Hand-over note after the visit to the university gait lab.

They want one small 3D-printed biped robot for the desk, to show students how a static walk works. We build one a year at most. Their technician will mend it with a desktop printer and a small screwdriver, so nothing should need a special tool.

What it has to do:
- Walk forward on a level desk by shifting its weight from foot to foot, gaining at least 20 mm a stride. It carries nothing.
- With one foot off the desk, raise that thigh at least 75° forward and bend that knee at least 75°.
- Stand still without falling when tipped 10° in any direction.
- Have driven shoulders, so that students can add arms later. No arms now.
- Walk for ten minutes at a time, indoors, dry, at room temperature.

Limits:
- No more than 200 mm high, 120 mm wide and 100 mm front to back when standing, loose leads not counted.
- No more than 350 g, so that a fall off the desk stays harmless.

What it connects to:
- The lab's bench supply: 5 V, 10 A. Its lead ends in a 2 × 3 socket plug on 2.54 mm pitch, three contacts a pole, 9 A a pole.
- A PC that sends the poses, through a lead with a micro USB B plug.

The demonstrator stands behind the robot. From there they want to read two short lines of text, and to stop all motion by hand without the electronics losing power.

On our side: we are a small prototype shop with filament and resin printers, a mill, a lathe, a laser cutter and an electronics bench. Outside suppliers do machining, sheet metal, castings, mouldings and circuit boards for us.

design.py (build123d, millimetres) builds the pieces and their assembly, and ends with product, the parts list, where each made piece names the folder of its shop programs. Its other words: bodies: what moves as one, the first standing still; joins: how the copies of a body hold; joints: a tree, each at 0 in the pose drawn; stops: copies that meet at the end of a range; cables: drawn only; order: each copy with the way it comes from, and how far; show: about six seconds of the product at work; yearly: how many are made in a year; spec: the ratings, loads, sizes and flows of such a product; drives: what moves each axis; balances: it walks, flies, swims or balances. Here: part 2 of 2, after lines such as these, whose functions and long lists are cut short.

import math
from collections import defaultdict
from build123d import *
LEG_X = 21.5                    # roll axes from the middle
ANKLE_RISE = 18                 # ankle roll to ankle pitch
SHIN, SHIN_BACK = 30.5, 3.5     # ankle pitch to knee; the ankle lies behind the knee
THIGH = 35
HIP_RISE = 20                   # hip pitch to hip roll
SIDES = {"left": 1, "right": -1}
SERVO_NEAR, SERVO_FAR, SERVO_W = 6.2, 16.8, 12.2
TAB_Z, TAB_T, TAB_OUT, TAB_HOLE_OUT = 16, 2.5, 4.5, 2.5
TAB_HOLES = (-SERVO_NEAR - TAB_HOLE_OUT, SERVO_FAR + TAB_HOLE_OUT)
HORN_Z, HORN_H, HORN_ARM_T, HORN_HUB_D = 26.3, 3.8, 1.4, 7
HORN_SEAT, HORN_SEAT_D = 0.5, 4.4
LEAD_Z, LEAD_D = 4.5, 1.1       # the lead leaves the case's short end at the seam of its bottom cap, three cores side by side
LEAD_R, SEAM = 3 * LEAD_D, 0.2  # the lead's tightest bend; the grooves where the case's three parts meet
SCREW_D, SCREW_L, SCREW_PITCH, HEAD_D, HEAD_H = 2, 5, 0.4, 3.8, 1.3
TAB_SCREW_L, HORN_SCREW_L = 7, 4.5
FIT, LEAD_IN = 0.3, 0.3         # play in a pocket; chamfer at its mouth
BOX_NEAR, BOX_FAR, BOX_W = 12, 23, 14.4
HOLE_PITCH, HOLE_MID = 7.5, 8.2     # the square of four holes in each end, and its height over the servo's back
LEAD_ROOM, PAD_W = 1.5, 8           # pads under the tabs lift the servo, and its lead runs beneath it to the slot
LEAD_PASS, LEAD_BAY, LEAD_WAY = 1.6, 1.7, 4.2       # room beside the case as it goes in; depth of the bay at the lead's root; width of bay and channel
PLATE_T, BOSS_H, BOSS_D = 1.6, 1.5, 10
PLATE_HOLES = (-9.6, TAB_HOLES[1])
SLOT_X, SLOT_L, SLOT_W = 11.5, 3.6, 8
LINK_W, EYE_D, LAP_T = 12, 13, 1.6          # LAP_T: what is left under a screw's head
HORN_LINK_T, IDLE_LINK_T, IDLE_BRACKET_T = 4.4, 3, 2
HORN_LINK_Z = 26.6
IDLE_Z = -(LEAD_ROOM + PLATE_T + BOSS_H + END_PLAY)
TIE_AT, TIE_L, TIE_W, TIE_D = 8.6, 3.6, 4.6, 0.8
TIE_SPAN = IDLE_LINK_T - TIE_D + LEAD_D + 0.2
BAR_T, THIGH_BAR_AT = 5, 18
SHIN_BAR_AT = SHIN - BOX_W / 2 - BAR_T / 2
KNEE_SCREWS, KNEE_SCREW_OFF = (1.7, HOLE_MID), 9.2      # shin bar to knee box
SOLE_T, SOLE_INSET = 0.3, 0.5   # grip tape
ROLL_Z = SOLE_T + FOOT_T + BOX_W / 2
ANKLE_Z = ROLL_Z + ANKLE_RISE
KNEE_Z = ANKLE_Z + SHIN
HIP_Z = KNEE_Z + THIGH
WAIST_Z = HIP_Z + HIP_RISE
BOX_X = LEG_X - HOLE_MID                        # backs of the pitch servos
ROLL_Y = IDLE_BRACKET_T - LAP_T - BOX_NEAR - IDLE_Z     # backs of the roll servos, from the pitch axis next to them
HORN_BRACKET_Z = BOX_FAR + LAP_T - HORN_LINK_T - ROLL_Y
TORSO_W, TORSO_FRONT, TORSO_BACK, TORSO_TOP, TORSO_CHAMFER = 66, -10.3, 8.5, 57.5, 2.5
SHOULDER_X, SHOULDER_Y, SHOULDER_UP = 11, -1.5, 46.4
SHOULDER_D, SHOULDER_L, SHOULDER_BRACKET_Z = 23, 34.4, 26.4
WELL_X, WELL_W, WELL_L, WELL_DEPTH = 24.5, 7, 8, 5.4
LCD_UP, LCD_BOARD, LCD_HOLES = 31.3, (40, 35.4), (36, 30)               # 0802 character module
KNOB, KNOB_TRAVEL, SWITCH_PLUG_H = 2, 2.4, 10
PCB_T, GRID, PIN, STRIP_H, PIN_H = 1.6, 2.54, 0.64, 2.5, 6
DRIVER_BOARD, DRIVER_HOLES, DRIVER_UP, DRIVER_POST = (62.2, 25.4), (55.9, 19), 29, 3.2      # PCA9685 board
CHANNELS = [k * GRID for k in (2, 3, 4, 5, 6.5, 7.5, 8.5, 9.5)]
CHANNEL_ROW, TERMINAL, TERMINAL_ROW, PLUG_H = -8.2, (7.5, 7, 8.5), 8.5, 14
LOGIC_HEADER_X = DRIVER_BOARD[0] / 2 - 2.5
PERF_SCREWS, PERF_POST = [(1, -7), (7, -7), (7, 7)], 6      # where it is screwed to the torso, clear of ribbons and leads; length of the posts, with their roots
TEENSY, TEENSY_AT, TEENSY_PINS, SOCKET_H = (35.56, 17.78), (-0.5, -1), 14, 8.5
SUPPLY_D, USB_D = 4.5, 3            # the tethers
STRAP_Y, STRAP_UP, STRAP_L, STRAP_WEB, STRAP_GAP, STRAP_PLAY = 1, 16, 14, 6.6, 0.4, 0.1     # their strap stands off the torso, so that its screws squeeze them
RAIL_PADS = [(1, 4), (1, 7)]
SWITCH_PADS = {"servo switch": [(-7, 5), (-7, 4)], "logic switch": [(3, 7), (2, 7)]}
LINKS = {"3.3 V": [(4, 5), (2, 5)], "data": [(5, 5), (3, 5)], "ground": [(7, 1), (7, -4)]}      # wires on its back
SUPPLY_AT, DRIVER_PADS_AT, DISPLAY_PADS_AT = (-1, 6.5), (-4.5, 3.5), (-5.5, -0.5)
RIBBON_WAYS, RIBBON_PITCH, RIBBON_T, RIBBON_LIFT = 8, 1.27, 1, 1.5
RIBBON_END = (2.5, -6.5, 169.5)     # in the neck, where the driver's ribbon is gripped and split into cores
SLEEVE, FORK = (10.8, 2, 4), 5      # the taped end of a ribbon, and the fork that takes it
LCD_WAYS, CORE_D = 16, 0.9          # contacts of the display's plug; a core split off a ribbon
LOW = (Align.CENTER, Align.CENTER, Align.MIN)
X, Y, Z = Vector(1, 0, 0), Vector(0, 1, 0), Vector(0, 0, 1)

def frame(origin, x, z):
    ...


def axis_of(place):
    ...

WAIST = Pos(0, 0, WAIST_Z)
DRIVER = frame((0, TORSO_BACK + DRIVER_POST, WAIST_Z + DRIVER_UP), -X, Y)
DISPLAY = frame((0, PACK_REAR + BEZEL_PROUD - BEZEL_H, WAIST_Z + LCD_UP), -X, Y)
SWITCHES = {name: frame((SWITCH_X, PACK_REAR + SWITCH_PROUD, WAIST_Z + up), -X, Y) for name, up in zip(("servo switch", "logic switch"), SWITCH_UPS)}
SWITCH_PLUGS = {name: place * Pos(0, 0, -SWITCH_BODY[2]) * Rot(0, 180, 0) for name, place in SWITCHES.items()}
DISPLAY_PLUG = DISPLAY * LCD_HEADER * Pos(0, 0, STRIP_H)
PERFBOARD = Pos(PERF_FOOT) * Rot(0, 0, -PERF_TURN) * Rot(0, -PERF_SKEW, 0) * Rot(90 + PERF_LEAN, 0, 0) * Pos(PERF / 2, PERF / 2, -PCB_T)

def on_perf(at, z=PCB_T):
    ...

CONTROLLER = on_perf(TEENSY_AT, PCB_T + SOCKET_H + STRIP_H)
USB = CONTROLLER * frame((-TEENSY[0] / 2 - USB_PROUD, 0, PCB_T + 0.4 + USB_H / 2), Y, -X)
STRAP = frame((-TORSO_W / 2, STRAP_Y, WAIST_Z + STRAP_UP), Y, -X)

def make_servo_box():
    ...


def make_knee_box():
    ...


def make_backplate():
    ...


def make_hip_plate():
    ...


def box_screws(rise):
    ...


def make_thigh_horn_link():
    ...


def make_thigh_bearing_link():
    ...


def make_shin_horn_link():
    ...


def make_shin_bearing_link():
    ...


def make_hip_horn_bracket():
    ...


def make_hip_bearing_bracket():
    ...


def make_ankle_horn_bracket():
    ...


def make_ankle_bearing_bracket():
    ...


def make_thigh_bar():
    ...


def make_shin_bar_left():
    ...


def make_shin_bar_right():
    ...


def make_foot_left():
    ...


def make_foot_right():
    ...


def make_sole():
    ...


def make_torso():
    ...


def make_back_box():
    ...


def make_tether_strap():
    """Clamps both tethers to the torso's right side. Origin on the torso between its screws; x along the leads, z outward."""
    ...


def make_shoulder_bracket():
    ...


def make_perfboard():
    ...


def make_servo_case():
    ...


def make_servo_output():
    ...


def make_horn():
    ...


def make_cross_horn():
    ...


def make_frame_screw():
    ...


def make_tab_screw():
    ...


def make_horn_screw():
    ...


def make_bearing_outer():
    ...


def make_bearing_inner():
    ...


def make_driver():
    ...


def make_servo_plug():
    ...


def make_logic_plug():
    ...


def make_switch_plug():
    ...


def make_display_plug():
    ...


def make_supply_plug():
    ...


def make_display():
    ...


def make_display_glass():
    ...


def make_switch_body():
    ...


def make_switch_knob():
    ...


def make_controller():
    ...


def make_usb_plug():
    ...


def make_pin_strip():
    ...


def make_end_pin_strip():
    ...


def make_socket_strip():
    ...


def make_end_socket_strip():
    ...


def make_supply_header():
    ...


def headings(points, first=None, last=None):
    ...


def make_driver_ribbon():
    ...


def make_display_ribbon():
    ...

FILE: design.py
def make_twist_tie():
    """Round the rail beside a link's slot, and the lead that lies on it."""
    inside = ((LINK_W - TIE_W) / 2 + 0.4, TIE_SPAN)
    with BuildPart() as tie:
        with BuildSketch():
            RectangleRounded(inside[0] + 2 * TIE_D, inside[1] + 2 * TIE_D, TIE_D + 0.2)
            RectangleRounded(*inside, 0.2, mode=Mode.SUBTRACT)
        extrude(amount=TIE_D / 2, both=True)
        with Locations(Plane(origin=(inside[0] / 2 + 0.2, -inside[1] / 2, 0), z_dir=(1, -0.3, 0))):
            Cylinder(TIE_D * 0.7, 4, align=LOW)
    return tie.part


# ================================================================ where the copies go, and in what order
places, bodies, joins = defaultdict(list), defaultdict(list), []
joints, drives, seats = [], [], {}


def copy(piece, place, body="torso"):
    places[piece].append(place)
    bodies[body].append(f"{piece}-{len(places[piece])}")
    return bodies[body][-1]


def put(copies, way=None, travel=15):
    step = {"put": copies if isinstance(copies, list) else [copies]}
    return step if way is None else {**step, "from": list(way), "travel": travel}


def group(name, steps, way=None, travel=20):
    return [{"group": name, "steps": steps}, put("@" + name, way, travel)]


def screws(spots, body="torso", piece="Frame screw"):
    """One step: screws with their heads bearing at these places."""
    return put([copy(piece, spot, body) for spot in spots], axis_of(spots[0]), 9)


FLIP = Rot(180, 0, 0)
STALL, SPEED = 0.15, 600
# The standing hip's roll servo is the hardest worked: it holds 0.06 N m in the gait.


def fit_servo(name, seat, arm, carrier, driven, tabs=TAB_HOLES):
    """Steps that put a servo into its pocket and screw down its tabs."""
    seats[name] = (seat, carrier)
    pair = [copy("Servo case", seat, carrier), copy("Servo output", arm, driven)]
    return pair, [put(pair, axis_of(seat), 25), screws([seat * Pos(x, 0, TAB_Z + TAB_T) for x in tabs], carrier, "Tab screw")]


def fit_plate(name, piece, seat, carrier, driven):
    """Steps that glue the bearing into a backplate and close the pocket with it, once plug and lead are through its slot."""
    face = seat * Pos(0, 0, -LEAD_ROOM)
    at, back = face * Pos(0, 0, -PLATE_T - BOSS_H), -axis_of(seat)
    plate, outer, inner = copy(piece, face, carrier), copy("Bearing outer ring", at, carrier), copy("Bearing inner ring", at, driven)
    joins.append([outer, plate, "glue"])
    return [*group(f"{name} plate", [put(plate), put([outer, inner], back, 8)], back, 10),
            screws([face * Pos(x, 0, -PLATE_T) * FLIP for x in PLATE_HOLES], carrier)]


def horn_screw(arm, body):
    return screws([arm * Pos(0, 0, HORN_Z + HORN_H - HORN_SEAT)], body, "Horn screw")


def drive(name, pair, on, moves, axis, limits):
    joints.append({"name": name, "type": "hinge", "on": on, "moves": moves, "at": list((seats[name][0] * Pos(0, 0, HOLE_MID)).position), "axis": list(axis), "range": limits})
    drives.append({"joint": name, "by": pair, "rated": STALL / 2, "peak": STALL, "speed": SPEED, "brake": False})


def servo_block(name, seat, arm, carrier, driven, box="Servo box", plate="Backplate", tabs=TAB_HOLES):
    """A boxed servo with its backplate, bearing and horn."""
    shell = copy(box, seat, carrier)
    pair, steps = fit_servo(name, seat, arm, carrier, driven, tabs)
    closing = fit_plate(name, plate, seat, carrier, driven)
    lever = copy("Horn", arm, driven)
    return {"pair": pair, "horn": lever, "steps": [put(shell), *steps, *closing, put(lever, axis_of(seat), 8), horn_screw(arm, driven)]}


def link_pair(stem, kind, arm, body, horn_z, horn_t, idle_t, screws_at, blocks):
    """The two sides of a link. Each gives its step and its screws' step."""
    out = axis_of(arm)
    driving, idle = copy(f"{stem} horn {kind}", arm * Pos(0, 0, horn_z), body), copy(f"{stem} bearing {kind}", arm * Pos(0, 0, IDLE_Z), body)
    for block in blocks:
        joins.append([block["horn"], driving, "glue"])
    row = [Pos(screws_at, side * HOLE_PITCH / 2, 0) for side in (1, -1)]
    return ((put(driving, out, 10), screws([arm * at * Pos(0, 0, horn_z + horn_t) for at in row], body)),
            (put(idle, -out, 8), screws([arm * at * Pos(0, 0, IDLE_Z - idle_t) * FLIP for at in row], body)))


def leg(side, s):
    """Steps that fit the hip roll servo to the torso, and steps that build the leg aside and hang it on."""
    out = s * X
    hip, thigh, shin, ankle, foot = (f"{side} {link}" for link in ("hip", "thigh", "shin", "ankle", "foot"))
    waist_at, hip_at, knee_at = (s * LEG_X, ROLL_Y, WAIST_Z), (s * BOX_X, 0, HIP_Z), (s * BOX_X, 0, KNEE_Z)
    ankle_at, roll_at = (s * BOX_X, SHIN_BACK, ANKLE_Z), (s * LEG_X, SHIN_BACK + ROLL_Y, ROLL_Z)
    waist_seat, waist_arm, hip_arm = frame(waist_at, -out, Y), frame(waist_at, -Z, Y), frame(hip_at, -Z, out)
    ankle_arm, roll_arm, roll_seat = frame(ankle_at, Z, out), frame(roll_at, Z, Y), frame(roll_at, out, Y)
    upper_plate = "Backplate" if s > 0 else "Backplate purple"

    pair, in_torso = fit_servo(f"{side} hip roll", waist_seat, waist_arm, "torso", hip)
    closing = fit_plate(f"{side} hip roll", "Hip plate", waist_seat, "torso", hip)
    waist = {"pair": pair, "horn": copy("Horn", waist_arm, hip)}
    in_torso += [*closing, put(waist["horn"], Y, 8), horn_screw(waist_arm, hip)]
    hip_block = servo_block(f"{side} hip pitch", frame(hip_at, Y, out), hip_arm, hip, thigh, plate=upper_plate)
    knee_block = servo_block(f"{side} knee", frame(knee_at, -Y, out), frame(knee_at, Z, out), shin, thigh, "Knee box", upper_plate, TAB_HOLES[:1])      # one tab screw; the pocket takes the torque
    ankle_block = servo_block(f"{side} ankle pitch", frame(ankle_at, Y, out), ankle_arm, ankle, shin)
    foot_block = servo_block(f"{side} ankle roll", roll_seat, roll_arm, foot, ankle)

    # Pitch is positive where the lower link swings forward, the knee where it bends, roll where the lower link swings outward.
    # Ankle roll, and hip roll inward, end just before the links meet
    # The hips roll together: one alone, rolled inward, brings its foot against the other.
    drive(f"{side} hip roll", waist["pair"], "torso", hip, -s * Y, [-18, 20])
    drive(f"{side} hip pitch", hip_block["pair"], hip, thigh, -X, [-40, 90])
    drive(f"{side} knee", knee_block["pair"], thigh, shin, X, [-40, 90])
    drive(f"{side} ankle pitch", ankle_block["pair"], shin, ankle, -X, [-15, 25])
    drive(f"{side} ankle roll", foot_block["pair"], ankle, foot, -s * Y, [-16, 12])

    hip_rear, hip_front = link_pair("Hip", "bracket", waist_arm, hip, HORN_BRACKET_Z, HORN_LINK_T, IDLE_BRACKET_T, box_screws(HIP_RISE), [waist])
    thigh_out, thigh_in = link_pair("Thigh", "link", hip_arm, thigh, HORN_LINK_Z, HORN_LINK_T, IDLE_LINK_T, THIGH_BAR_AT, [hip_block, knee_block])
    shin_out, shin_in = link_pair("Shin", "link", ankle_arm, shin, HORN_LINK_Z, HORN_LINK_T, IDLE_LINK_T, SHIN_BAR_AT, [ankle_block])
    ankle_rear, ankle_front = link_pair("Ankle", "bracket", roll_arm, ankle, HORN_BRACKET_Z, HORN_LINK_T, IDLE_BRACKET_T, box_screws(ANKLE_RISE), [foot_block])
    thigh_bar = copy("Thigh bar", frame((s * BOX_X, 0, HIP_Z - THIGH_BAR_AT), out, Z), thigh)
    shin_bar = copy(f"Shin bar {side}", Pos(s * BOX_X, SHIN_BACK, ANKLE_Z + SHIN_BAR_AT), shin)
    under_knee = [Pos(s * (BOX_X + x), KNEE_SCREW_OFF, KNEE_Z - BOX_W / 2 - LAP_T) * FLIP for x in KNEE_SCREWS]

    plate = copy(f"Foot {side}", Pos(s * LEG_X, SHIN_BACK, SOLE_T), foot)
    sole = copy("Sole", frame((s * LEG_X, SHIN_BACK, 0 if s > 0 else SOLE_T), out, s * Z), foot)
    joins.append([sole, plate, "glue"])
    lugs = [[frame((s * (LEG_X + x), roll_at[1] + HOLE_MID + y * HOLE_PITCH / 2, ROLL_Z - HOLE_PITCH / 2), Z, way) for y in (1, -1)]
            for x, way in ((-BOX_NEAR - LAP_T, -out), (BOX_FAR + LAP_T, out))]
    foot_steps = [*foot_block["steps"], put(plate, -Z, 12), *[screws(row, foot) for row in lugs], put(sole, -Z, 5)]

    steps = [*knee_block["steps"], put(shin_bar, -Z, 10), screws(under_knee, shin), *shin_out,
             *group(f"{side} ankle block", ankle_block["steps"], -out, 45), *shin_in,
             thigh_out[0], put(thigh_bar, -out, 45), thigh_out[1], *group(f"{side} hip block", hip_block["steps"], -out, 45), *thigh_in,
             *ankle_rear, *group(f"{side} foot", foot_steps, -Y, 70), *ankle_front, *hip_rear]
    return in_torso, [*group(f"{side} leg", steps, Y, 40), *hip_front]


def shoulder(side, s):
    at, name = (s * SHOULDER_X, SHOULDER_Y, WAIST_Z + SHOULDER_UP), f"{side} shoulder"
    arm = frame(at, Y, s * X)
    pair, steps = fit_servo(name, frame(at, -Z, s * X), arm, "torso", name)
    bracket, lever = copy("Shoulder bracket", arm * Pos(0, 0, SHOULDER_BRACKET_Z), name), copy("Cross horn", arm, name)
    joins.append([lever, bracket, "glue"])
    drive(name, pair, "torso", name, -X, [-90, 90])     # the servo's whole travel
    return [*steps, *group(f"{name} bracket", [put(bracket), put(lever, s * X, 8)], s * X, 10), horn_screw(arm, name)]


def corners(place, size, z):
    return [place * Pos(i * size[0] / 2, j * size[1] / 2, z) for i in (1, -1) for j in (1, -1)]


order = [put(copy("Torso", WAIST))]
legs = [leg(side, s) for side, s in SIDES.items()]
order += [step for in_torso, _ in legs for step in in_torso]
order += [step for side, s in SIDES.items() for step in shoulder(side, s)]
order += [step for _, hanging in legs for step in hanging]

# Driver and plugs: each side's six servos take the channels on that side
order += [put(copy("Servo driver", DRIVER), Y, 15), screws(corners(DRIVER, DRIVER_HOLES, PCB_T))]
CHANNEL_ORDER = ("hip roll", "shoulder", "hip pitch", "ankle pitch", "knee", "ankle roll")
plugs = {f"{side} {name}": DRIVER * Pos(-s * x, CHANNEL_ROW, PCB_T + STRIP_H) for side, s in SIDES.items() for name, x in zip(CHANNEL_ORDER, CHANNELS)}
LOGIC_PLUG = DRIVER * Pos(LOGIC_HEADER_X, 0, PCB_T + STRIP_H)
for plug in [*[copy("Servo plug", place) for place in plugs.values()], copy("Logic plug", LOGIC_PLUG)]:
    joins.append([plug, "Servo driver-1", "press"])
    order.append(put(plug, Y, 10))

# Perfboard with the controller.
normal = axis_of(PERFBOARD)
rows = [("", Pos(0, 3 * GRID)), ("", Pos(0, -3 * GRID)), ("End ", Pos((TEENSY_PINS - 1) * GRID / 2, 0) * Rot(0, 0, 90))]
steps, pinning = [put(copy("Perfboard", PERFBOARD))], [put(copy("Controller", CONTROLLER))]
for kind, row in rows:
    socket = copy(f"{kind}socket strip".capitalize(), on_perf(TEENSY_AT) * row)
    pins = copy(f"{kind}pin strip".capitalize(), on_perf(TEENSY_AT, PCB_T + SOCKET_H) * row)
    joins += [[socket, "Perfboard-1", "solder"], [pins, "Controller-1", "solder"], [pins, socket, "press"]]
    steps.append(put(socket, normal, 12))
    pinning.append(put(pins, -normal, 8))
steps.append(put(copy("Supply header", on_perf(SUPPLY_AT)), normal, 8))
joins += [["Supply header-1", "Perfboard-1", "solder"], ["Supply plug-1", "Supply header-1", "press"], ["USB plug-1", "Controller-1", "press"]]
order += group("perfboard", steps, -Y, 30)
order.append(screws([on_perf(at) for at in PERF_SCREWS]))
for band in (copy("Driver ribbon", Pos()), copy("Display ribbon", Pos())):
    joins.append([band, "Perfboard-1", "solder"])
    order.append({"put": [band], "in_place": "threaded"})
joins += [["Driver ribbon-1", "Torso-1", "glue"], ["Display ribbon-1", "Display plug-1", "crimp"], ["Display plug-1", "Display-1", "press"]]
order += [put(copy("Display plug", DISPLAY_PLUG), -Z, 5), *group("controller", pinning, normal, 12)]        # the controller covers the ribbon's pads, so it comes after

# Back box with display and switches. Its three plugs go on with the box held off, on the slack of ribbon and wires; unplugged, it comes away whole.
BOX_OFF = 35
stops = []
steps = [put(copy("Back box", WAIST)), put([copy("Display", DISPLAY), copy("Display glass", DISPLAY)], -Y, 45), screws([at * FLIP for at in corners(DISPLAY, LCD_HOLES, -PCB_T)])]
for name, place in SWITCHES.items():
    pair = [copy("Switch body", place), copy("Switch knob", place * Pos(0, KNOB_TRAVEL / 2, 0), name)]
    joins.append([pair[0], "Back box-1", "glue"])
    joints.append({"name": name, "type": "slide", "on": "torso", "moves": name, "at": list(place.position), "axis": [0, 0, 1], "range": [-KNOB_TRAVEL, 0], "holds_by": pair})
    stops += [{"joint": name, "at": end, "between": pair} for end in (-KNOB_TRAVEL, 0)]
    plug = copy("Switch plug", SWITCH_PLUGS[name])
    joins.append([plug, pair[0], "press"])
    steps += [put(pair, Y, 20), put(plug, -Y, PIN_H + 1)]
order += [*group("back box", steps, Y, BOX_OFF), screws([Pos(s * WELL_X, TORSO_BACK + WELL_L / 2, WAIST_Z + TORSO_TOP - WELL_DEPTH) for s in SIDES.values()])]

# Ties and tethers.
for k, (side, s) in enumerate(SIDES.items(), 1):
    at = (s * (BOX_X + IDLE_Z - TIE_D - TIE_SPAN / 2), (LINK_W + TIE_W) / 4, HIP_Z - TIE_AT - 0.5)
    tie = copy("Twist tie", frame(at, Y, -s * Z), f"{side} thigh")
    joins.append([tie, f"Thigh bearing link-{k}", "tie"])
    order.append({"put": [tie], "in_place": "tied"})
order += [put(copy("Supply plug", on_perf(SUPPLY_AT, PCB_T + STRIP_H)), normal, 12), put(copy("USB plug", USB), axis_of(USB), 10)]
order += [put(copy("Tether strap", STRAP), -X, 15), screws([STRAP * Pos(side * HOLE_PITCH / 2, 0, LAP_T) for side in (1, -1)])]

# ================================================================ wiring
cables = []
BROWN, RED, ORANGE, PALE, DARK = "#6b3320 plastic", "#d3281c plastic", "#f29a16 plastic", "#9db4e6 plastic", "black rubber"


def wire(d, finish, route, first=None, last=None):
    """Route: points on the torso, or (body, point)."""
    route = [stop if isinstance(stop, tuple) and isinstance(stop[0], str) else ("torso", stop) for stop in route]
    points = [Vector(p) for _, p in route]
    cables.append({"d": d, "finish": finish, "through": [[body, list(p), list(way)] for (body, _), p, way in zip(route, points, headings(points, first, last))]})


def servo_lead(name, s, route):
    """Three cores side by side from a servo to its plug. Route: (link, point as on the left side)."""
    (seat, carrier), plug, side = seats[name], plugs[name] * Pos(0, 0, PLUG_H), name.split()[0]
    end = plug.position
    route = [*[(carrier, (seat * Pos(x, 0, z)).position) for (x, z), _ in UNDER_SERVO],
             *[(link if link == "torso" else f"{side} {link}", Vector(s * x, y, z)) for link, (x, y, z) in route],
             ("torso", end + Vector(0, LEAD_BEND, -LEAD_BEND)), ("torso", end)]
    points, own = [p for _, p in route], Plane(seat)
    ways = headings(points, last=-Y)
    ways[:len(UNDER_SERVO)] = [own.x_dir * x + own.z_dir * z for _, (x, z) in UNDER_SERVO]
    ways[-2] = Z
    across = [own.y_dir]
    for k, point in enumerate(points[1:], 1):       # the flat lead twists only where it is tied down
        if (abs(point.X), point.Y) == TIED:
            ways[k], wide = Z, Y * math.copysign(1, across[-1].Y)
        else:
            wide = across[-1] - ways[k] * across[-1].dot(ways[k])
        across.append(wide.normalized())
    hand = math.copysign(1, across[-2].Y)
    across[-2:] = [Y * hand, Z * hand]
    for k, finish in zip((-1, 0, 1), (BROWN, RED, ORANGE)):
        cables.append({"d": LEAD_D, "finish": finish, "through": [[body, list(p + a * k * LEAD_D), list(way)] for (body, p), a, way in zip(route, across, ways)]})


LEAD_BEND = 5.5
# Places and headings (x, z) of a lead: one arc of three diameters through the bay and round the case's corner, along the channel, and a second arc out by the slot
BEND_IN = LEAD_R - LEAD_BAY + LEAD_D / 2 + 0.05     # from the case's end to the middle of the first arc
BEND_DROP = math.sqrt(LEAD_R ** 2 - BEND_IN ** 2)
BEND_X, BEND_Z, CHANNEL_Z = BEND_IN - SERVO_NEAR, LEAD_Z - BEND_DROP, -LEAD_ROOM / 2
UNDER_SERVO = [((-SERVO_NEAR, LEAD_Z), (-BEND_DROP / LEAD_R, -BEND_IN / LEAD_R)), ((BEND_X - LEAD_R, BEND_Z), (0, -1)), ((BEND_X, BEND_Z - LEAD_R), (1, 0)),
               ((0, CHANNEL_Z), (1, 0)), ((SLOT_X - LEAD_R, CHANNEL_Z), (1, 0)), ((SLOT_X, CHANNEL_Z - LEAD_R), (0, -1))]
TIED = (BOX_X + IDLE_Z - IDLE_LINK_T - LEAD_D / 2 - 0.1, (LINK_W + TIE_W) / 4)      # flat against the thigh's inner link
BOTH_SIDES = {
    "shoulder": [("torso", (3, -1.5, 144)), ("torso", (4.5, -1.5, 132)), ("torso", (5, 5, 125.2)), ("torso", (6, 16, 124.5)), ("torso", (7.6, 29.5, 124))],
    "hip roll": [("torso", (11.5, -16.5, 118.5)), ("torso", (15, -13, 123.8)), ("torso", (14, -6.5, 124.2)), ("torso", (6, -2.5, 124.4)), ("torso", (2, 4, 124.8)), ("torso", (2.5, 16, 124.5)), ("torso", (5, 29.5, 124))],
    "ankle pitch": [("ankle", (4.3, 18, 33)), ("shin", (3, 19, 45)), ("shin", (2.5, 12, 55)), ("thigh", (2.4, 0, 60)), ("thigh", (2.4, -4.5, 69)), ("thigh", (2.8, 1, 77)), ("thigh", (*TIED, 83.5)), ("thigh", (*TIED, 88)),
                    ("hip", (2.4, 9, 99)), ("hip", (2.6, 21, 101)), ("hip", (5, 33, 100)), ("hip", (10, 39, 107)), ("torso", (12.7, 35.3, 117))],
}
LEFT_SIDE = {
    "hip pitch": [("hip", (5, 16, 93.5)), ("hip", (9, 28, 89)), ("hip", (28, 31, 73)), ("hip", (34, 30, 55)), ("hip", (40, 36, 47)), ("hip", (38, 44, 55)), ("hip", (31, 42, 74)), ("hip", (23, 37, 96)), ("torso", (11, 35.3, 117))],
    "knee": [("shin", (4, -17, 57.5)), ("shin", (7, -26, 52)), ("shin", (16, -32, 47)), ("shin", (30, -38, 49)), ("shin", (43, -42, 58)), ("thigh", (49, -40, 71)), ("thigh", (47, -33, 81)),
             ("hip", (37, -24, 91)), ("hip", (34.5, -16, 100)), ("hip", (36, -5, 103.5)), ("hip", (38, 12, 103)), ("hip", (35, 28, 102)), ("torso", (18, 35.3, 116))],
    "ankle roll": [("foot", (39, -12.5, 14)), ("foot", (48, -12, 17)), ("foot", (56, -9, 19)), ("foot", (70, 0, 27)), ("shin", (83, 9, 36)), ("shin", (89, 15, 51)), ("thigh", (84, 16, 69)), ("thigh", (72, 15, 86)),
                   ("hip", (57, 16, 93)), ("hip", (43, 25, 96)), ("hip", (30, 33, 102)), ("torso", (20, 35.3, 117))],
}
RIGHT_SIDE = {
    "hip pitch": [("hip", (5, 16, 93.5)), ("hip", (6, 29, 87)), ("hip", (10, 39, 71)), ("hip", (19, 45, 63)), ("hip", (27, 46, 73)), ("hip", (22, 40, 97)), ("torso", (11, 35.3, 117))],
    "knee": [("shin", (4.5, -17, 59.5)), ("shin", (6, -26, 60)), ("shin", (14, -30, 61)), ("shin", (24, -29.5, 64)), ("shin", (35, -25, 67)), ("thigh", (42, -16, 70)), ("thigh", (47.5, -5, 80)),
             ("thigh", (48, 9, 87)), ("hip", (44, 28, 91)), ("hip", (32, 38, 101)), ("torso", (18, 35.3, 116))],
    "ankle roll": [("foot", (30, -14, 12)), ("foot", (22, -17, 13)), ("ankle", (17, -16.5, 19)), ("ankle", (22, -15.5, 25)), ("ankle", (32, -14, 31)), ("shin", (40, -12, 43)), ("shin", (45, -9.5, 59)),
                   ("thigh", (48, -3, 73)), ("thigh", (50, 12, 81)), ("hip", (50, 30, 88)), ("hip", (37, 41, 102)), ("torso", (20, 35.3, 117))],
}
for (side, s), own in zip(SIDES.items(), (LEFT_SIDE, RIGHT_SIDE)):
    for name, route in {**BOTH_SIDES, **own}.items():
        servo_lead(f"{side} {name}", s, route)


def pad(i, j):
    """A wire's place on the back of the perfboard."""
    return on_perf((i, j), 0).position


def switch_pin(name, k):
    return (SWITCH_PLUGS[name] * Pos(0, k * GRID, SWITCH_PLUG_H)).position


def terminal(k):
    return (DRIVER * Pos(k * TERMINAL[0] / 4, TERMINAL_ROW + TERMINAL[1] / 2, PCB_T + 3)).position


# Servo rail, 20 AWG: from the perfboard's power switch by a red wire, spliced to a black one, to the driver. Its return is the long black loop.
SPLICE = (Vector(37, -22, 178), Vector(54, -15, 176))
along = (SPLICE[1] - SPLICE[0]).normalized()
wire(1.7, RED, [pad(*RAIL_PADS[0]), (3.5, -17.3, 163), (3.5, -19.5, 168), (8, -22, 171.5), (16, -23, 173), (28, -24, 177), SPLICE[0], SPLICE[1]], -normal, along)
wire(3.6, DARK, SPLICE)
wire(1.7, DARK, [SPLICE[1], (61, -7, 178), (63, 1, 185), (60, 6, 193), (51, 9, 198.5), (39, 11, 201.5), (23, 12, 202), (9, 13, 197.5), (4.5, 15, 188), (6, 15.5, 173), (5, 15.8, 164), terminal(-1)], along, -Z)
wire(1.7, DARK, [pad(*RAIL_PADS[1]), (9.5, -19.3, 166.5), (16.5, -22, 169.5), (26, -26, 171.5), (42, -27, 178), (56, -26, 188), (64, -26, 202), (64, -26, 217), (56, -26, 227), (42, -26, 234), (23, -27, 236), (2, -28, 232), (-14, -28, 222),
                 (-22, -27, 206), (-18, -26, 190), (-7, -25, 182), (6, -19, 178), (9, -4, 176), (6, 7, 175), (3, 10.3, 169), (0, 13.5, 162), terminal(1)], -normal, -Z)
# The servo switch's two wires work the power switch's gate; the logic switch's two carry the logic rail. Each has a loop in the back box, to take that off with
SWITCH_WIRES = {
    "servo switch": [[(-16, -20.5, 161.5), (-21, -23, 166), (-26, -23.5, 173), (-24, -17, 179), (-16, -7, 179.5), (-7, 2, 177.5), (2, 6.5, 176), (7.5, 10, 174),
                      (8.8, 15, 168.5), (11, 24, 167.5), (12, 33, 167.5), (16.5, 37, 167), (20.5, 33, 166), (17, 25.5, 163), (21, 20.8, 162)],
                     [(-14.5, -18.5, 161), (-16, -22.5, 168), (-20, -24, 174), (-21, -19.5, 175), (-15, -13, 174), (-6, -1, 174), (3, 4.5, 173.5), (7.3, 10, 172),
                      (9.5, 15, 166.5), (10.5, 24, 166), (11, 33, 166), (16, 37.5, 165.5), (19.5, 33, 165), (17.5, 25, 165.5), (21.5, 21, 164.5)]],
    "logic switch": [[(15, -19, 169), (22, -16, 174), (29, -9, 178), (28, 1, 180), (17, 6, 177), (9.2, 11.5, 173), (11, 15, 163), (16, 23, 158), (19, 32, 151), (17, 34, 143), (19.5, 27, 141.5), (22, 22, 145)],
                     [(9, -16.5, 172), (6, -7, 174.5), (5, -2, 180), (7, 1, 186), (10, 6, 186), (9, 11, 180), (8.5, 13.5, 171), (10, 16.5, 163),
                      (14, 24, 157), (14, 33, 151), (16, 36.5, 144), (20, 32, 141.5), (19, 26, 145.5), (21.5, 22, 150)]]}
for name, routes in SWITCH_WIRES.items():
    for k, (start, route) in enumerate(zip(SWITCH_PADS[name], routes)):
        wire(1, PALE, [pad(*start), *route, switch_pin(name, k)], -normal, Y)
# A spare lead for a battery hangs out of the back box with its end insulated. It starts at the logic switch's free contact and carries nothing
wire(1.3, RED, [switch_pin("logic switch", -1), (26.5, 22.5, 142), (27, 26, 134), (27, 34, 125), (29, 43, 114.5), (32, 52, 110.5), (33, 63, 108), (33, 71, 107)], -Y)
# Links on the perfboard's back.
for name, finish, route in (("3.3 V", RED, [(13.5, -18.5, 166), (11.5, -19.5, 175), (6.5, -21, 179), (2.5, -21.5, 175), (6, -18, 165)]),
                            ("data", PALE, [(15.5, -18, 167), (12.5, -19, 176), (6.3, -20, 180), (2, -20.3, 175.5), (8, -17.3, 166)]),
                            ("ground", PALE, [(25.5, -14.5, 153.5), (28.5, -12.5, 151), (29, -11.8, 144)])):
    wire(1, finish, [pad(*LINKS[name][0]), *route, pad(*LINKS[name][1])], -normal, normal)
# The driver's ribbon, split into cores: ground, enable, SCL, SDA, 3.3 V. Ground and 3.3 V are two cores each and the eighth is spare; five are drawn
for k in range(-2, 3):
    top, end = Vector(RIBBON_END) - Z * SLEEVE[2] + Y * 1.5 * k * RIBBON_PITCH, (LOGIC_PLUG * Pos(0, k * GRID, PLUG_H)).position
    wire(CORE_D, PALE, [top, (1 - k, top.Y + 3, 161), (-1.2 * k, 7.5, 159.5), (-9 - k, 20, 159), (-21, 32, 153 + k * 2), end + Vector(2.5, 4.5, 1), end], -Z, -Y)
def strapped(way, d):
    """A tether's places under the strap, straight from end to end."""
    end = STRAP_L / 2
    return [(STRAP * Pos(x, way * (STRAP_WEB + d + FIT) / 2, (d + STRAP_PLAY) / 2)).position for x in (-end - 2, -end, end, end + 1.5)]


# Tethers to the bench: 5 V supply and USB, both clamped under the strap.
wire(SUPPLY_D, "#9a9696 plastic", [on_perf(SUPPLY_AT, PCB_T + STRIP_H + PLUG_H - 2).position, (1, -48.5, 149.3), (-5, -57, 143.5), (-16, -58, 135), (-27, -50, 127), (-33, -38, 122), (-35, -25, 121.5), (-35.4, -14, 123.3),
                                   *strapped(1, SUPPLY_D), (-36.6, 16.5, 124), (-42, 25, 121), (-55, 33, 113), (-70, 37, 95), (-81, 35, 52), (-89, 31, 12), (-109, 27, 2.3)], normal, Vector(-1, -0.2, 0))
wire(USB_D, DARK, [(USB * Pos(0, 0, 20.5)).position, (-38.6, -26, 130.4), (-40.9, -20.5, 131.5), (-38, -14.6, 133.3), (-35.4, -11.4, 134.4),
                   *strapped(-1, USB_D), (-35.6, 16.5, 134.6), (-41.5, 25.5, 131.5), (-55, 32, 122), (-74, 31, 103), (-87, 26, 55), (-95, 20, 11), (-115, 16, 1.5)], axis_of(USB), Vector(-1, -0.2, 0))
wire(1, DARK, [("right thigh", p) for p in ((-38, 0, 71), (-38.5, -6, 71), (-46, -8, 72), (-51, -2, 73), (-46, 7.5, 72), (-38.5, 6, 71), (-38, 0.5, 71))])
wire(1, DARK, [("right ankle", p) for p in ((-26, -15, 13), (-20, -19.5, 15), (-14, -18, 17), (-14, -12, 18.5), (-19, -11, 19))])
wire(1, DARK, [("left shin", p) for p in ((44.5, 10.5, 55), (41, 11.5, 50), (38.2, 9, 45), (38, -1, 44.8), (41, -4.5, 43.5), (45.5, -2.5, 42), (46.5, 2, 37), (50, 8, 31))])

if __name__ == "__main__":
    def all_of(piece, shape):
        return [place * shape for place in places[piece]]

    backplate = make_backplate()
    assembly = Compound(children=[
        *all_of("Torso", make_torso()),  # Torso
        *all_of("Back box", make_back_box()),  # Back box
        *all_of("Shoulder bracket", make_shoulder_bracket()),  # Shoulder bracket
        *all_of("Hip plate", make_hip_plate()),  # Hip plate
        *all_of("Tether strap", make_tether_strap()),  # Tether strap
        *all_of("Servo box", make_servo_box()),  # Servo box
        *all_of("Knee box", make_knee_box()),  # Knee box
        *all_of("Backplate", backplate),  # Backplate
        *all_of("Backplate purple", backplate),  # Backplate purple
        *all_of("Hip horn bracket", make_hip_horn_bracket()),  # Hip horn bracket
        *all_of("Hip bearing bracket", make_hip_bearing_bracket()),  # Hip bearing bracket
        *all_of("Thigh horn link", make_thigh_horn_link()),  # Thigh horn link
        *all_of("Thigh bearing link", make_thigh_bearing_link()),  # Thigh bearing link
        *all_of("Thigh bar", make_thigh_bar()),  # Thigh bar
        *all_of("Shin horn link", make_shin_horn_link()),  # Shin horn link
        *all_of("Shin bearing link", make_shin_bearing_link()),  # Shin bearing link
        *all_of("Shin bar left", make_shin_bar_left()),  # Shin bar left
        *all_of("Shin bar right", make_shin_bar_right()),  # Shin bar right
        *all_of("Ankle horn bracket", make_ankle_horn_bracket()),  # Ankle horn bracket
        *all_of("Ankle bearing bracket", make_ankle_bearing_bracket()),  # Ankle bearing bracket
        *all_of("Foot left", make_foot_left()),  # Foot left
        *all_of("Foot right", make_foot_right()),  # Foot right
        *all_of("Sole", make_sole()),  # Sole
        *all_of("Perfboard", make_perfboard()),  # Perfboard
        *all_of("Servo case", make_servo_case()),  # Servo case
        *all_of("Servo output", make_servo_output()),  # Servo output
        *all_of("Horn", make_horn()),  # Horn
        *all_of("Cross horn", make_cross_horn()),  # Cross horn
        *all_of("Bearing outer ring", make_bearing_outer()),  # Bearing outer ring
        *all_of("Bearing inner ring", make_bearing_inner()),  # Bearing inner ring
        *all_of("Frame screw", make_frame_screw()),  # Frame screw
        *all_of("Tab screw", make_tab_screw()),  # Tab screw
        *all_of("Horn screw", make_horn_screw()),  # Horn screw
        *all_of("Servo driver", make_driver()),  # Servo driver
        *all_of("Servo plug", make_servo_plug()),  # Servo plug
        *all_of("Logic plug", make_logic_plug()),  # Logic plug
        *all_of("Switch plug", make_switch_plug()),  # Switch plug
        *all_of("Display plug", make_display_plug()),  # Display plug
        *all_of("Display", make_display()),  # Display
        *all_of("Display glass", make_display_glass()),  # Display glass
        *all_of("Switch body", make_switch_body()),  # Switch body
        *all_of("Switch knob", make_switch_knob()),  # Switch knob
        *all_of("Controller", make_controller()),  # Controller
        *all_of("Pin strip", make_pin_strip()),  # Pin strip
        *all_of("End pin strip", make_end_pin_strip()),  # End pin strip
        *all_of("Socket strip", make_socket_strip()),  # Socket strip
        *all_of("End socket strip", make_end_socket_strip()),  # End socket strip
        *all_of("Supply header", make_supply_header()),  # Supply header
        *all_of("Supply plug", make_supply_plug()),  # Supply plug
        *all_of("USB plug", make_usb_plug()),  # USB plug
        *all_of("Driver ribbon", make_driver_ribbon()),  # Driver ribbon
        *all_of("Display ribbon", make_display_ribbon()),  # Display ribbon
        *all_of("Twist tie", make_twist_tie()),  # Twist tie
    ])


def leg_angles(ahead, up):
    """Hip pitch, knee and ankle pitch that put a level sole so far ahead of where it stands, and so far up."""
    shin, set_back = math.hypot(SHIN, SHIN_BACK), math.atan2(SHIN_BACK, SHIN)
    forward, down = ahead - SHIN_BACK, THIGH + SHIN - up
    bend = math.acos((forward ** 2 + down ** 2 - THIGH ** 2 - shin ** 2) / (2 * THIGH * shin))
    hip = math.atan2(forward, down) + math.atan2(shin * math.sin(bend), THIGH + shin * math.cos(bend))
    return [round(math.degrees(angle), 1) for angle in (hip, bend - set_back, bend - set_back - hip)]


def stance(seconds, over=0, left=(0, 0), right=(0, 0), arms=0):
    """A pose of the static gait. over: the foot that takes the weight, 1 the left and -1 the right. Each foot: (ahead, lifted).
    While a foot is lifted the torso tilts over the other, which raises that hip and eases the standing hip's servo."""
    roll, move = over * (LEAN - TILT * bool(left[1] or right[1])), {}
    for (side, s), (ahead, lifted) in zip(SIDES.items(), (left, right)):
        hip, knee, ankle = leg_angles(ahead, lifted + CROUCH * abs(over))
        move |= {f"{side} hip roll": -s * roll, f"{side} ankle roll": s * over * LEAN, f"{side} hip pitch": hip,
                 f"{side} knee": knee, f"{side} ankle pitch": ankle, f"{side} shoulder": -s * arms}
    return {"move": move, "seconds": seconds}


# The weight changes sides only with both soles down and the stride kept; a foot moves only once it is lifted, and lands before the lean is taken out.
LEAN, TILT, CROUCH, STEP = 11, 10, 2, 12
AHEAD, BEHIND = (STEP, 0), (-STEP, 0)
LEAVING, PASSING, REACHING = (-STEP, 1), (4, 5), (STEP, 3)
kick = stance(0.4, 1, right=PASSING, arms=-80)
kick["move"] |= {"right hip pitch": 70, "right knee": 80, "right ankle pitch": 10}
show = [stance(0.5, 1), stance(0.4, 1, right=(0, 3), arms=-20), stance(0.4, 1, BEHIND, REACHING, -50), stance(0.3, 1, BEHIND, AHEAD, -60),
        stance(0.7, -1, BEHIND, AHEAD, -60), stance(0.3, -1, LEAVING, AHEAD, -40), stance(0.3, -1, left=PASSING), stance(0.3, -1, REACHING, BEHIND, 40), stance(0.3, -1, AHEAD, BEHIND, 60),
        stance(0.7, 1, AHEAD, BEHIND, 60), stance(0.3, 1, AHEAD, LEAVING, 40), stance(0.3, 1, right=PASSING), kick, stance(0.4, 1, right=(0, 3), arms=-20), stance(0.3, 1), stance(0.5)]

WHITE, PURPLE, BLACK = "#f1eee4 plastic", "#64309f plastic", "#161616 plastic"
SERVO, BEARING = "SG90 micro servo 4.8 V 0.15 N m", "MR74ZZ ball bearing 4 x 7 x 2.5"
LCD, SWITCH = "0802 character display module 5 V, blue backlight", "subminiature slide switch SPDT 28 V 3 A, with detent"


def printed(name, finish=WHITE, folder=None):
    return {name: {"folder": folder or name.lower().replace(" ", "_"), "material": "PLA", "finish": finish}}


def bought(name, finish, material, grams, **more):
    return {"bought": name, "finish": finish, "material": material, "grams": grams, **more}


def thread_forming(name, length, pitch, grams):
    return bought(name, "zinc steel", "steel", grams, threads=[{"male": True, "d": SCREW_D, "pitch": -pitch, "from": [0, 0, 0], "to": [0, 0, -length]}])


product = {
    "name": "Plex bot, a 3D-printed desktop biped",
    "yearly": 1,
    "pieces": {
        **printed("Torso"), **printed("Back box"), **printed("Shoulder bracket"), **printed("Hip plate"), **printed("Tether strap"),
        **printed("Servo box", PURPLE), **printed("Knee box", PURPLE), **printed("Thigh bar", PURPLE),
        **printed("Backplate"), **printed("Backplate purple", PURPLE, "backplate"),
        **printed("Hip horn bracket"), **printed("Hip bearing bracket"), **printed("Ankle horn bracket"), **printed("Ankle bearing bracket"),
        **printed("Thigh horn link"), **printed("Thigh bearing link"), **printed("Shin horn link"), **printed("Shin bearing link"),
        **printed("Shin bar left"), **printed("Shin bar right"), **printed("Foot left"), **printed("Foot right"),
        "Sole": {"folder": "sole", "material": "rubber", "finish": "#d8d4c8 rubber"},
        "Perfboard": {"folder": "perfboard", "material": "FR4", "finish": "#d9a226 plastic"},
        "Servo case": bought(SERVO, "#1238b4 plastic", "PC", 8.2),
        "Servo output": bought(SERVO, "white plastic", "acetal (POM)", 0.3),
        "Horn": bought("SG90 single-arm horn, arm clipped", "white plastic", "PA6", 0.15),
        "Cross horn": bought("SG90 cross horn", "#e6dfb8 plastic", "PA6", 0.4),
        "Bearing outer ring": bought(BEARING, "steel", "bearing steel 100Cr6", 0.23),
        "Bearing inner ring": bought(BEARING, "steel", "bearing steel 100Cr6", 0.1),
        "Frame screw": thread_forming("slotted screw M2 x 5, forms its thread in PLA", SCREW_L, SCREW_PITCH, 0.19),
        "Tab screw": thread_forming("servo mounting screw 2 x 7, self-tapping", TAB_SCREW_L, 0.6, 0.2),
        "Horn screw": thread_forming("servo horn screw 2 x 4.5, self-tapping", HORN_SCREW_L, 0.6, 0.15),
        "Servo driver": bought("PCA9685 16-channel 12-bit PWM servo driver board, I2C, 6 V rail on an 8 A terminal with reverse-polarity protection", "#1b4f9c plastic", "FR4", 9),
        "Servo plug": bought("3-way servo plug, JR type, 3 A", BLACK, "PA6", 0.3),
        "Logic plug": bought("5-way crimp plug 2.54", BLACK, "PA6", 0.5),
        "Switch plug": bought("3-way crimp plug 2.54", BLACK, "PA6", 0.3),
        "Display plug": bought("2 x 8 polarised ribbon cable connector 2.54, with tinned contacts", BLACK, "PBT-GF30", 1.2),
        "Display": bought(LCD, BLACK, "FR4", 8),
        "Display glass": bought(LCD, "#0a55f0 plastic", "glass", 2),
        "Switch body": bought(SWITCH, "steel", "steel", 0.7),
        "Switch knob": bought(SWITCH, BLACK, "PA6", 0.05),
        "Controller": bought("Teensy 3.1 controller board, 96 MHz, 5 V", "#3f4a24 plastic", "FR4", 3),
        "Pin strip": bought("pin header 1 x 14, 2.54", BLACK, "PBT-GF30", 0.8),
        "End pin strip": bought("pin header 1 x 5, 2.54", BLACK, "PBT-GF30", 0.3),
        "Socket strip": bought("socket header 1 x 14, 2.54", BLACK, "PBT-GF30", 1.1),
        "End socket strip": bought("socket header 1 x 5, 2.54", BLACK, "PBT-GF30", 0.4),

        "Supply header": bought("pin header 2 x 3, 2.54, 3 A a pin", BLACK, "PBT-GF30", 0.35),
        "Supply plug": bought("2 x 3 crimp plug 2.54 of the 5 V 10 A supply's lead, three 22 AWG cores and 9 A a pole", BLACK, "PA6", 0.7),
        "USB plug": bought("micro USB B plug of the PC lead", BLACK, "PVC", 2),
        "Driver ribbon": bought("ribbon cable 8-way 1.27, 28 AWG", "#9db4e6 plastic", "copper", 1.7, flexible=True),
        "Display ribbon": bought("ribbon cable 8-way 1.27, 28 AWG", "#9db4e6 plastic", "copper", 2.3, flexible=True),
        "Twist tie": bought("twist tie, coated wire", BLACK, "steel", 0.05),
    },
    "bodies": dict(bodies),
    "joins": joins,
    "joints": joints,
    "stops": stops,
    "drives": drives,
    "balances": True,
    "order": order,
    # Rails: 5 V from a 10 A supply, by the grey tether and the supply header (three pins a pole, 9 A)
    #   Servo rail, 7.8 A with all twelve starting or stalled (12 x 0.65 A), about 2.4 A in the walk: through an 8 A fuse and a P-channel power switch, on the perfboard's back,
    #     and by 20 AWG wires to the driver's 8 A terminal. At 7.8 A, 0.1 ohm of leads, contacts and switch leave 4.2 V. The servo switch works the gate (0.5 mA) and stops all drives.
    #     The driver's 1000 uF holds the rail as it is cut. The supply plug has no key: turned round, it is blocked by the driver's protection and the logic's diode.
    #   Logic rail, 0.1 A: taken off ahead of that fuse, through its own 0.5 A fuse, the logic switch and a Schottky diode with 470 uF behind it,
    #     to the controller and, by the display ribbon, to the display. It keeps 4.2 V at the servos' peak (the controller needs 3.7), and bridges a dip of 4 ms.
    #     The controller's USB power link is cut. The display's R/W, contrast and backlight pins are strapped at its header and not drawn
    #   3.3 V, 20 mA: from the controller, with SDA, SCL and enable, by the driver ribbon and the logic plug to the driver.
    # Each servo (motor and potentiometer) has one driver channel and its own lead: brown 0 V, red 5 V, orange pulse at 60 Hz.
    # From the middle outward on each side: hip roll, shoulder, hip pitch, ankle pitch, knee, ankle roll. Poses come by the USB lead.
    "cables": cables,
    "show": show,
    "spec": {"grams": 295, "volts": 5, "watts": 40},
}
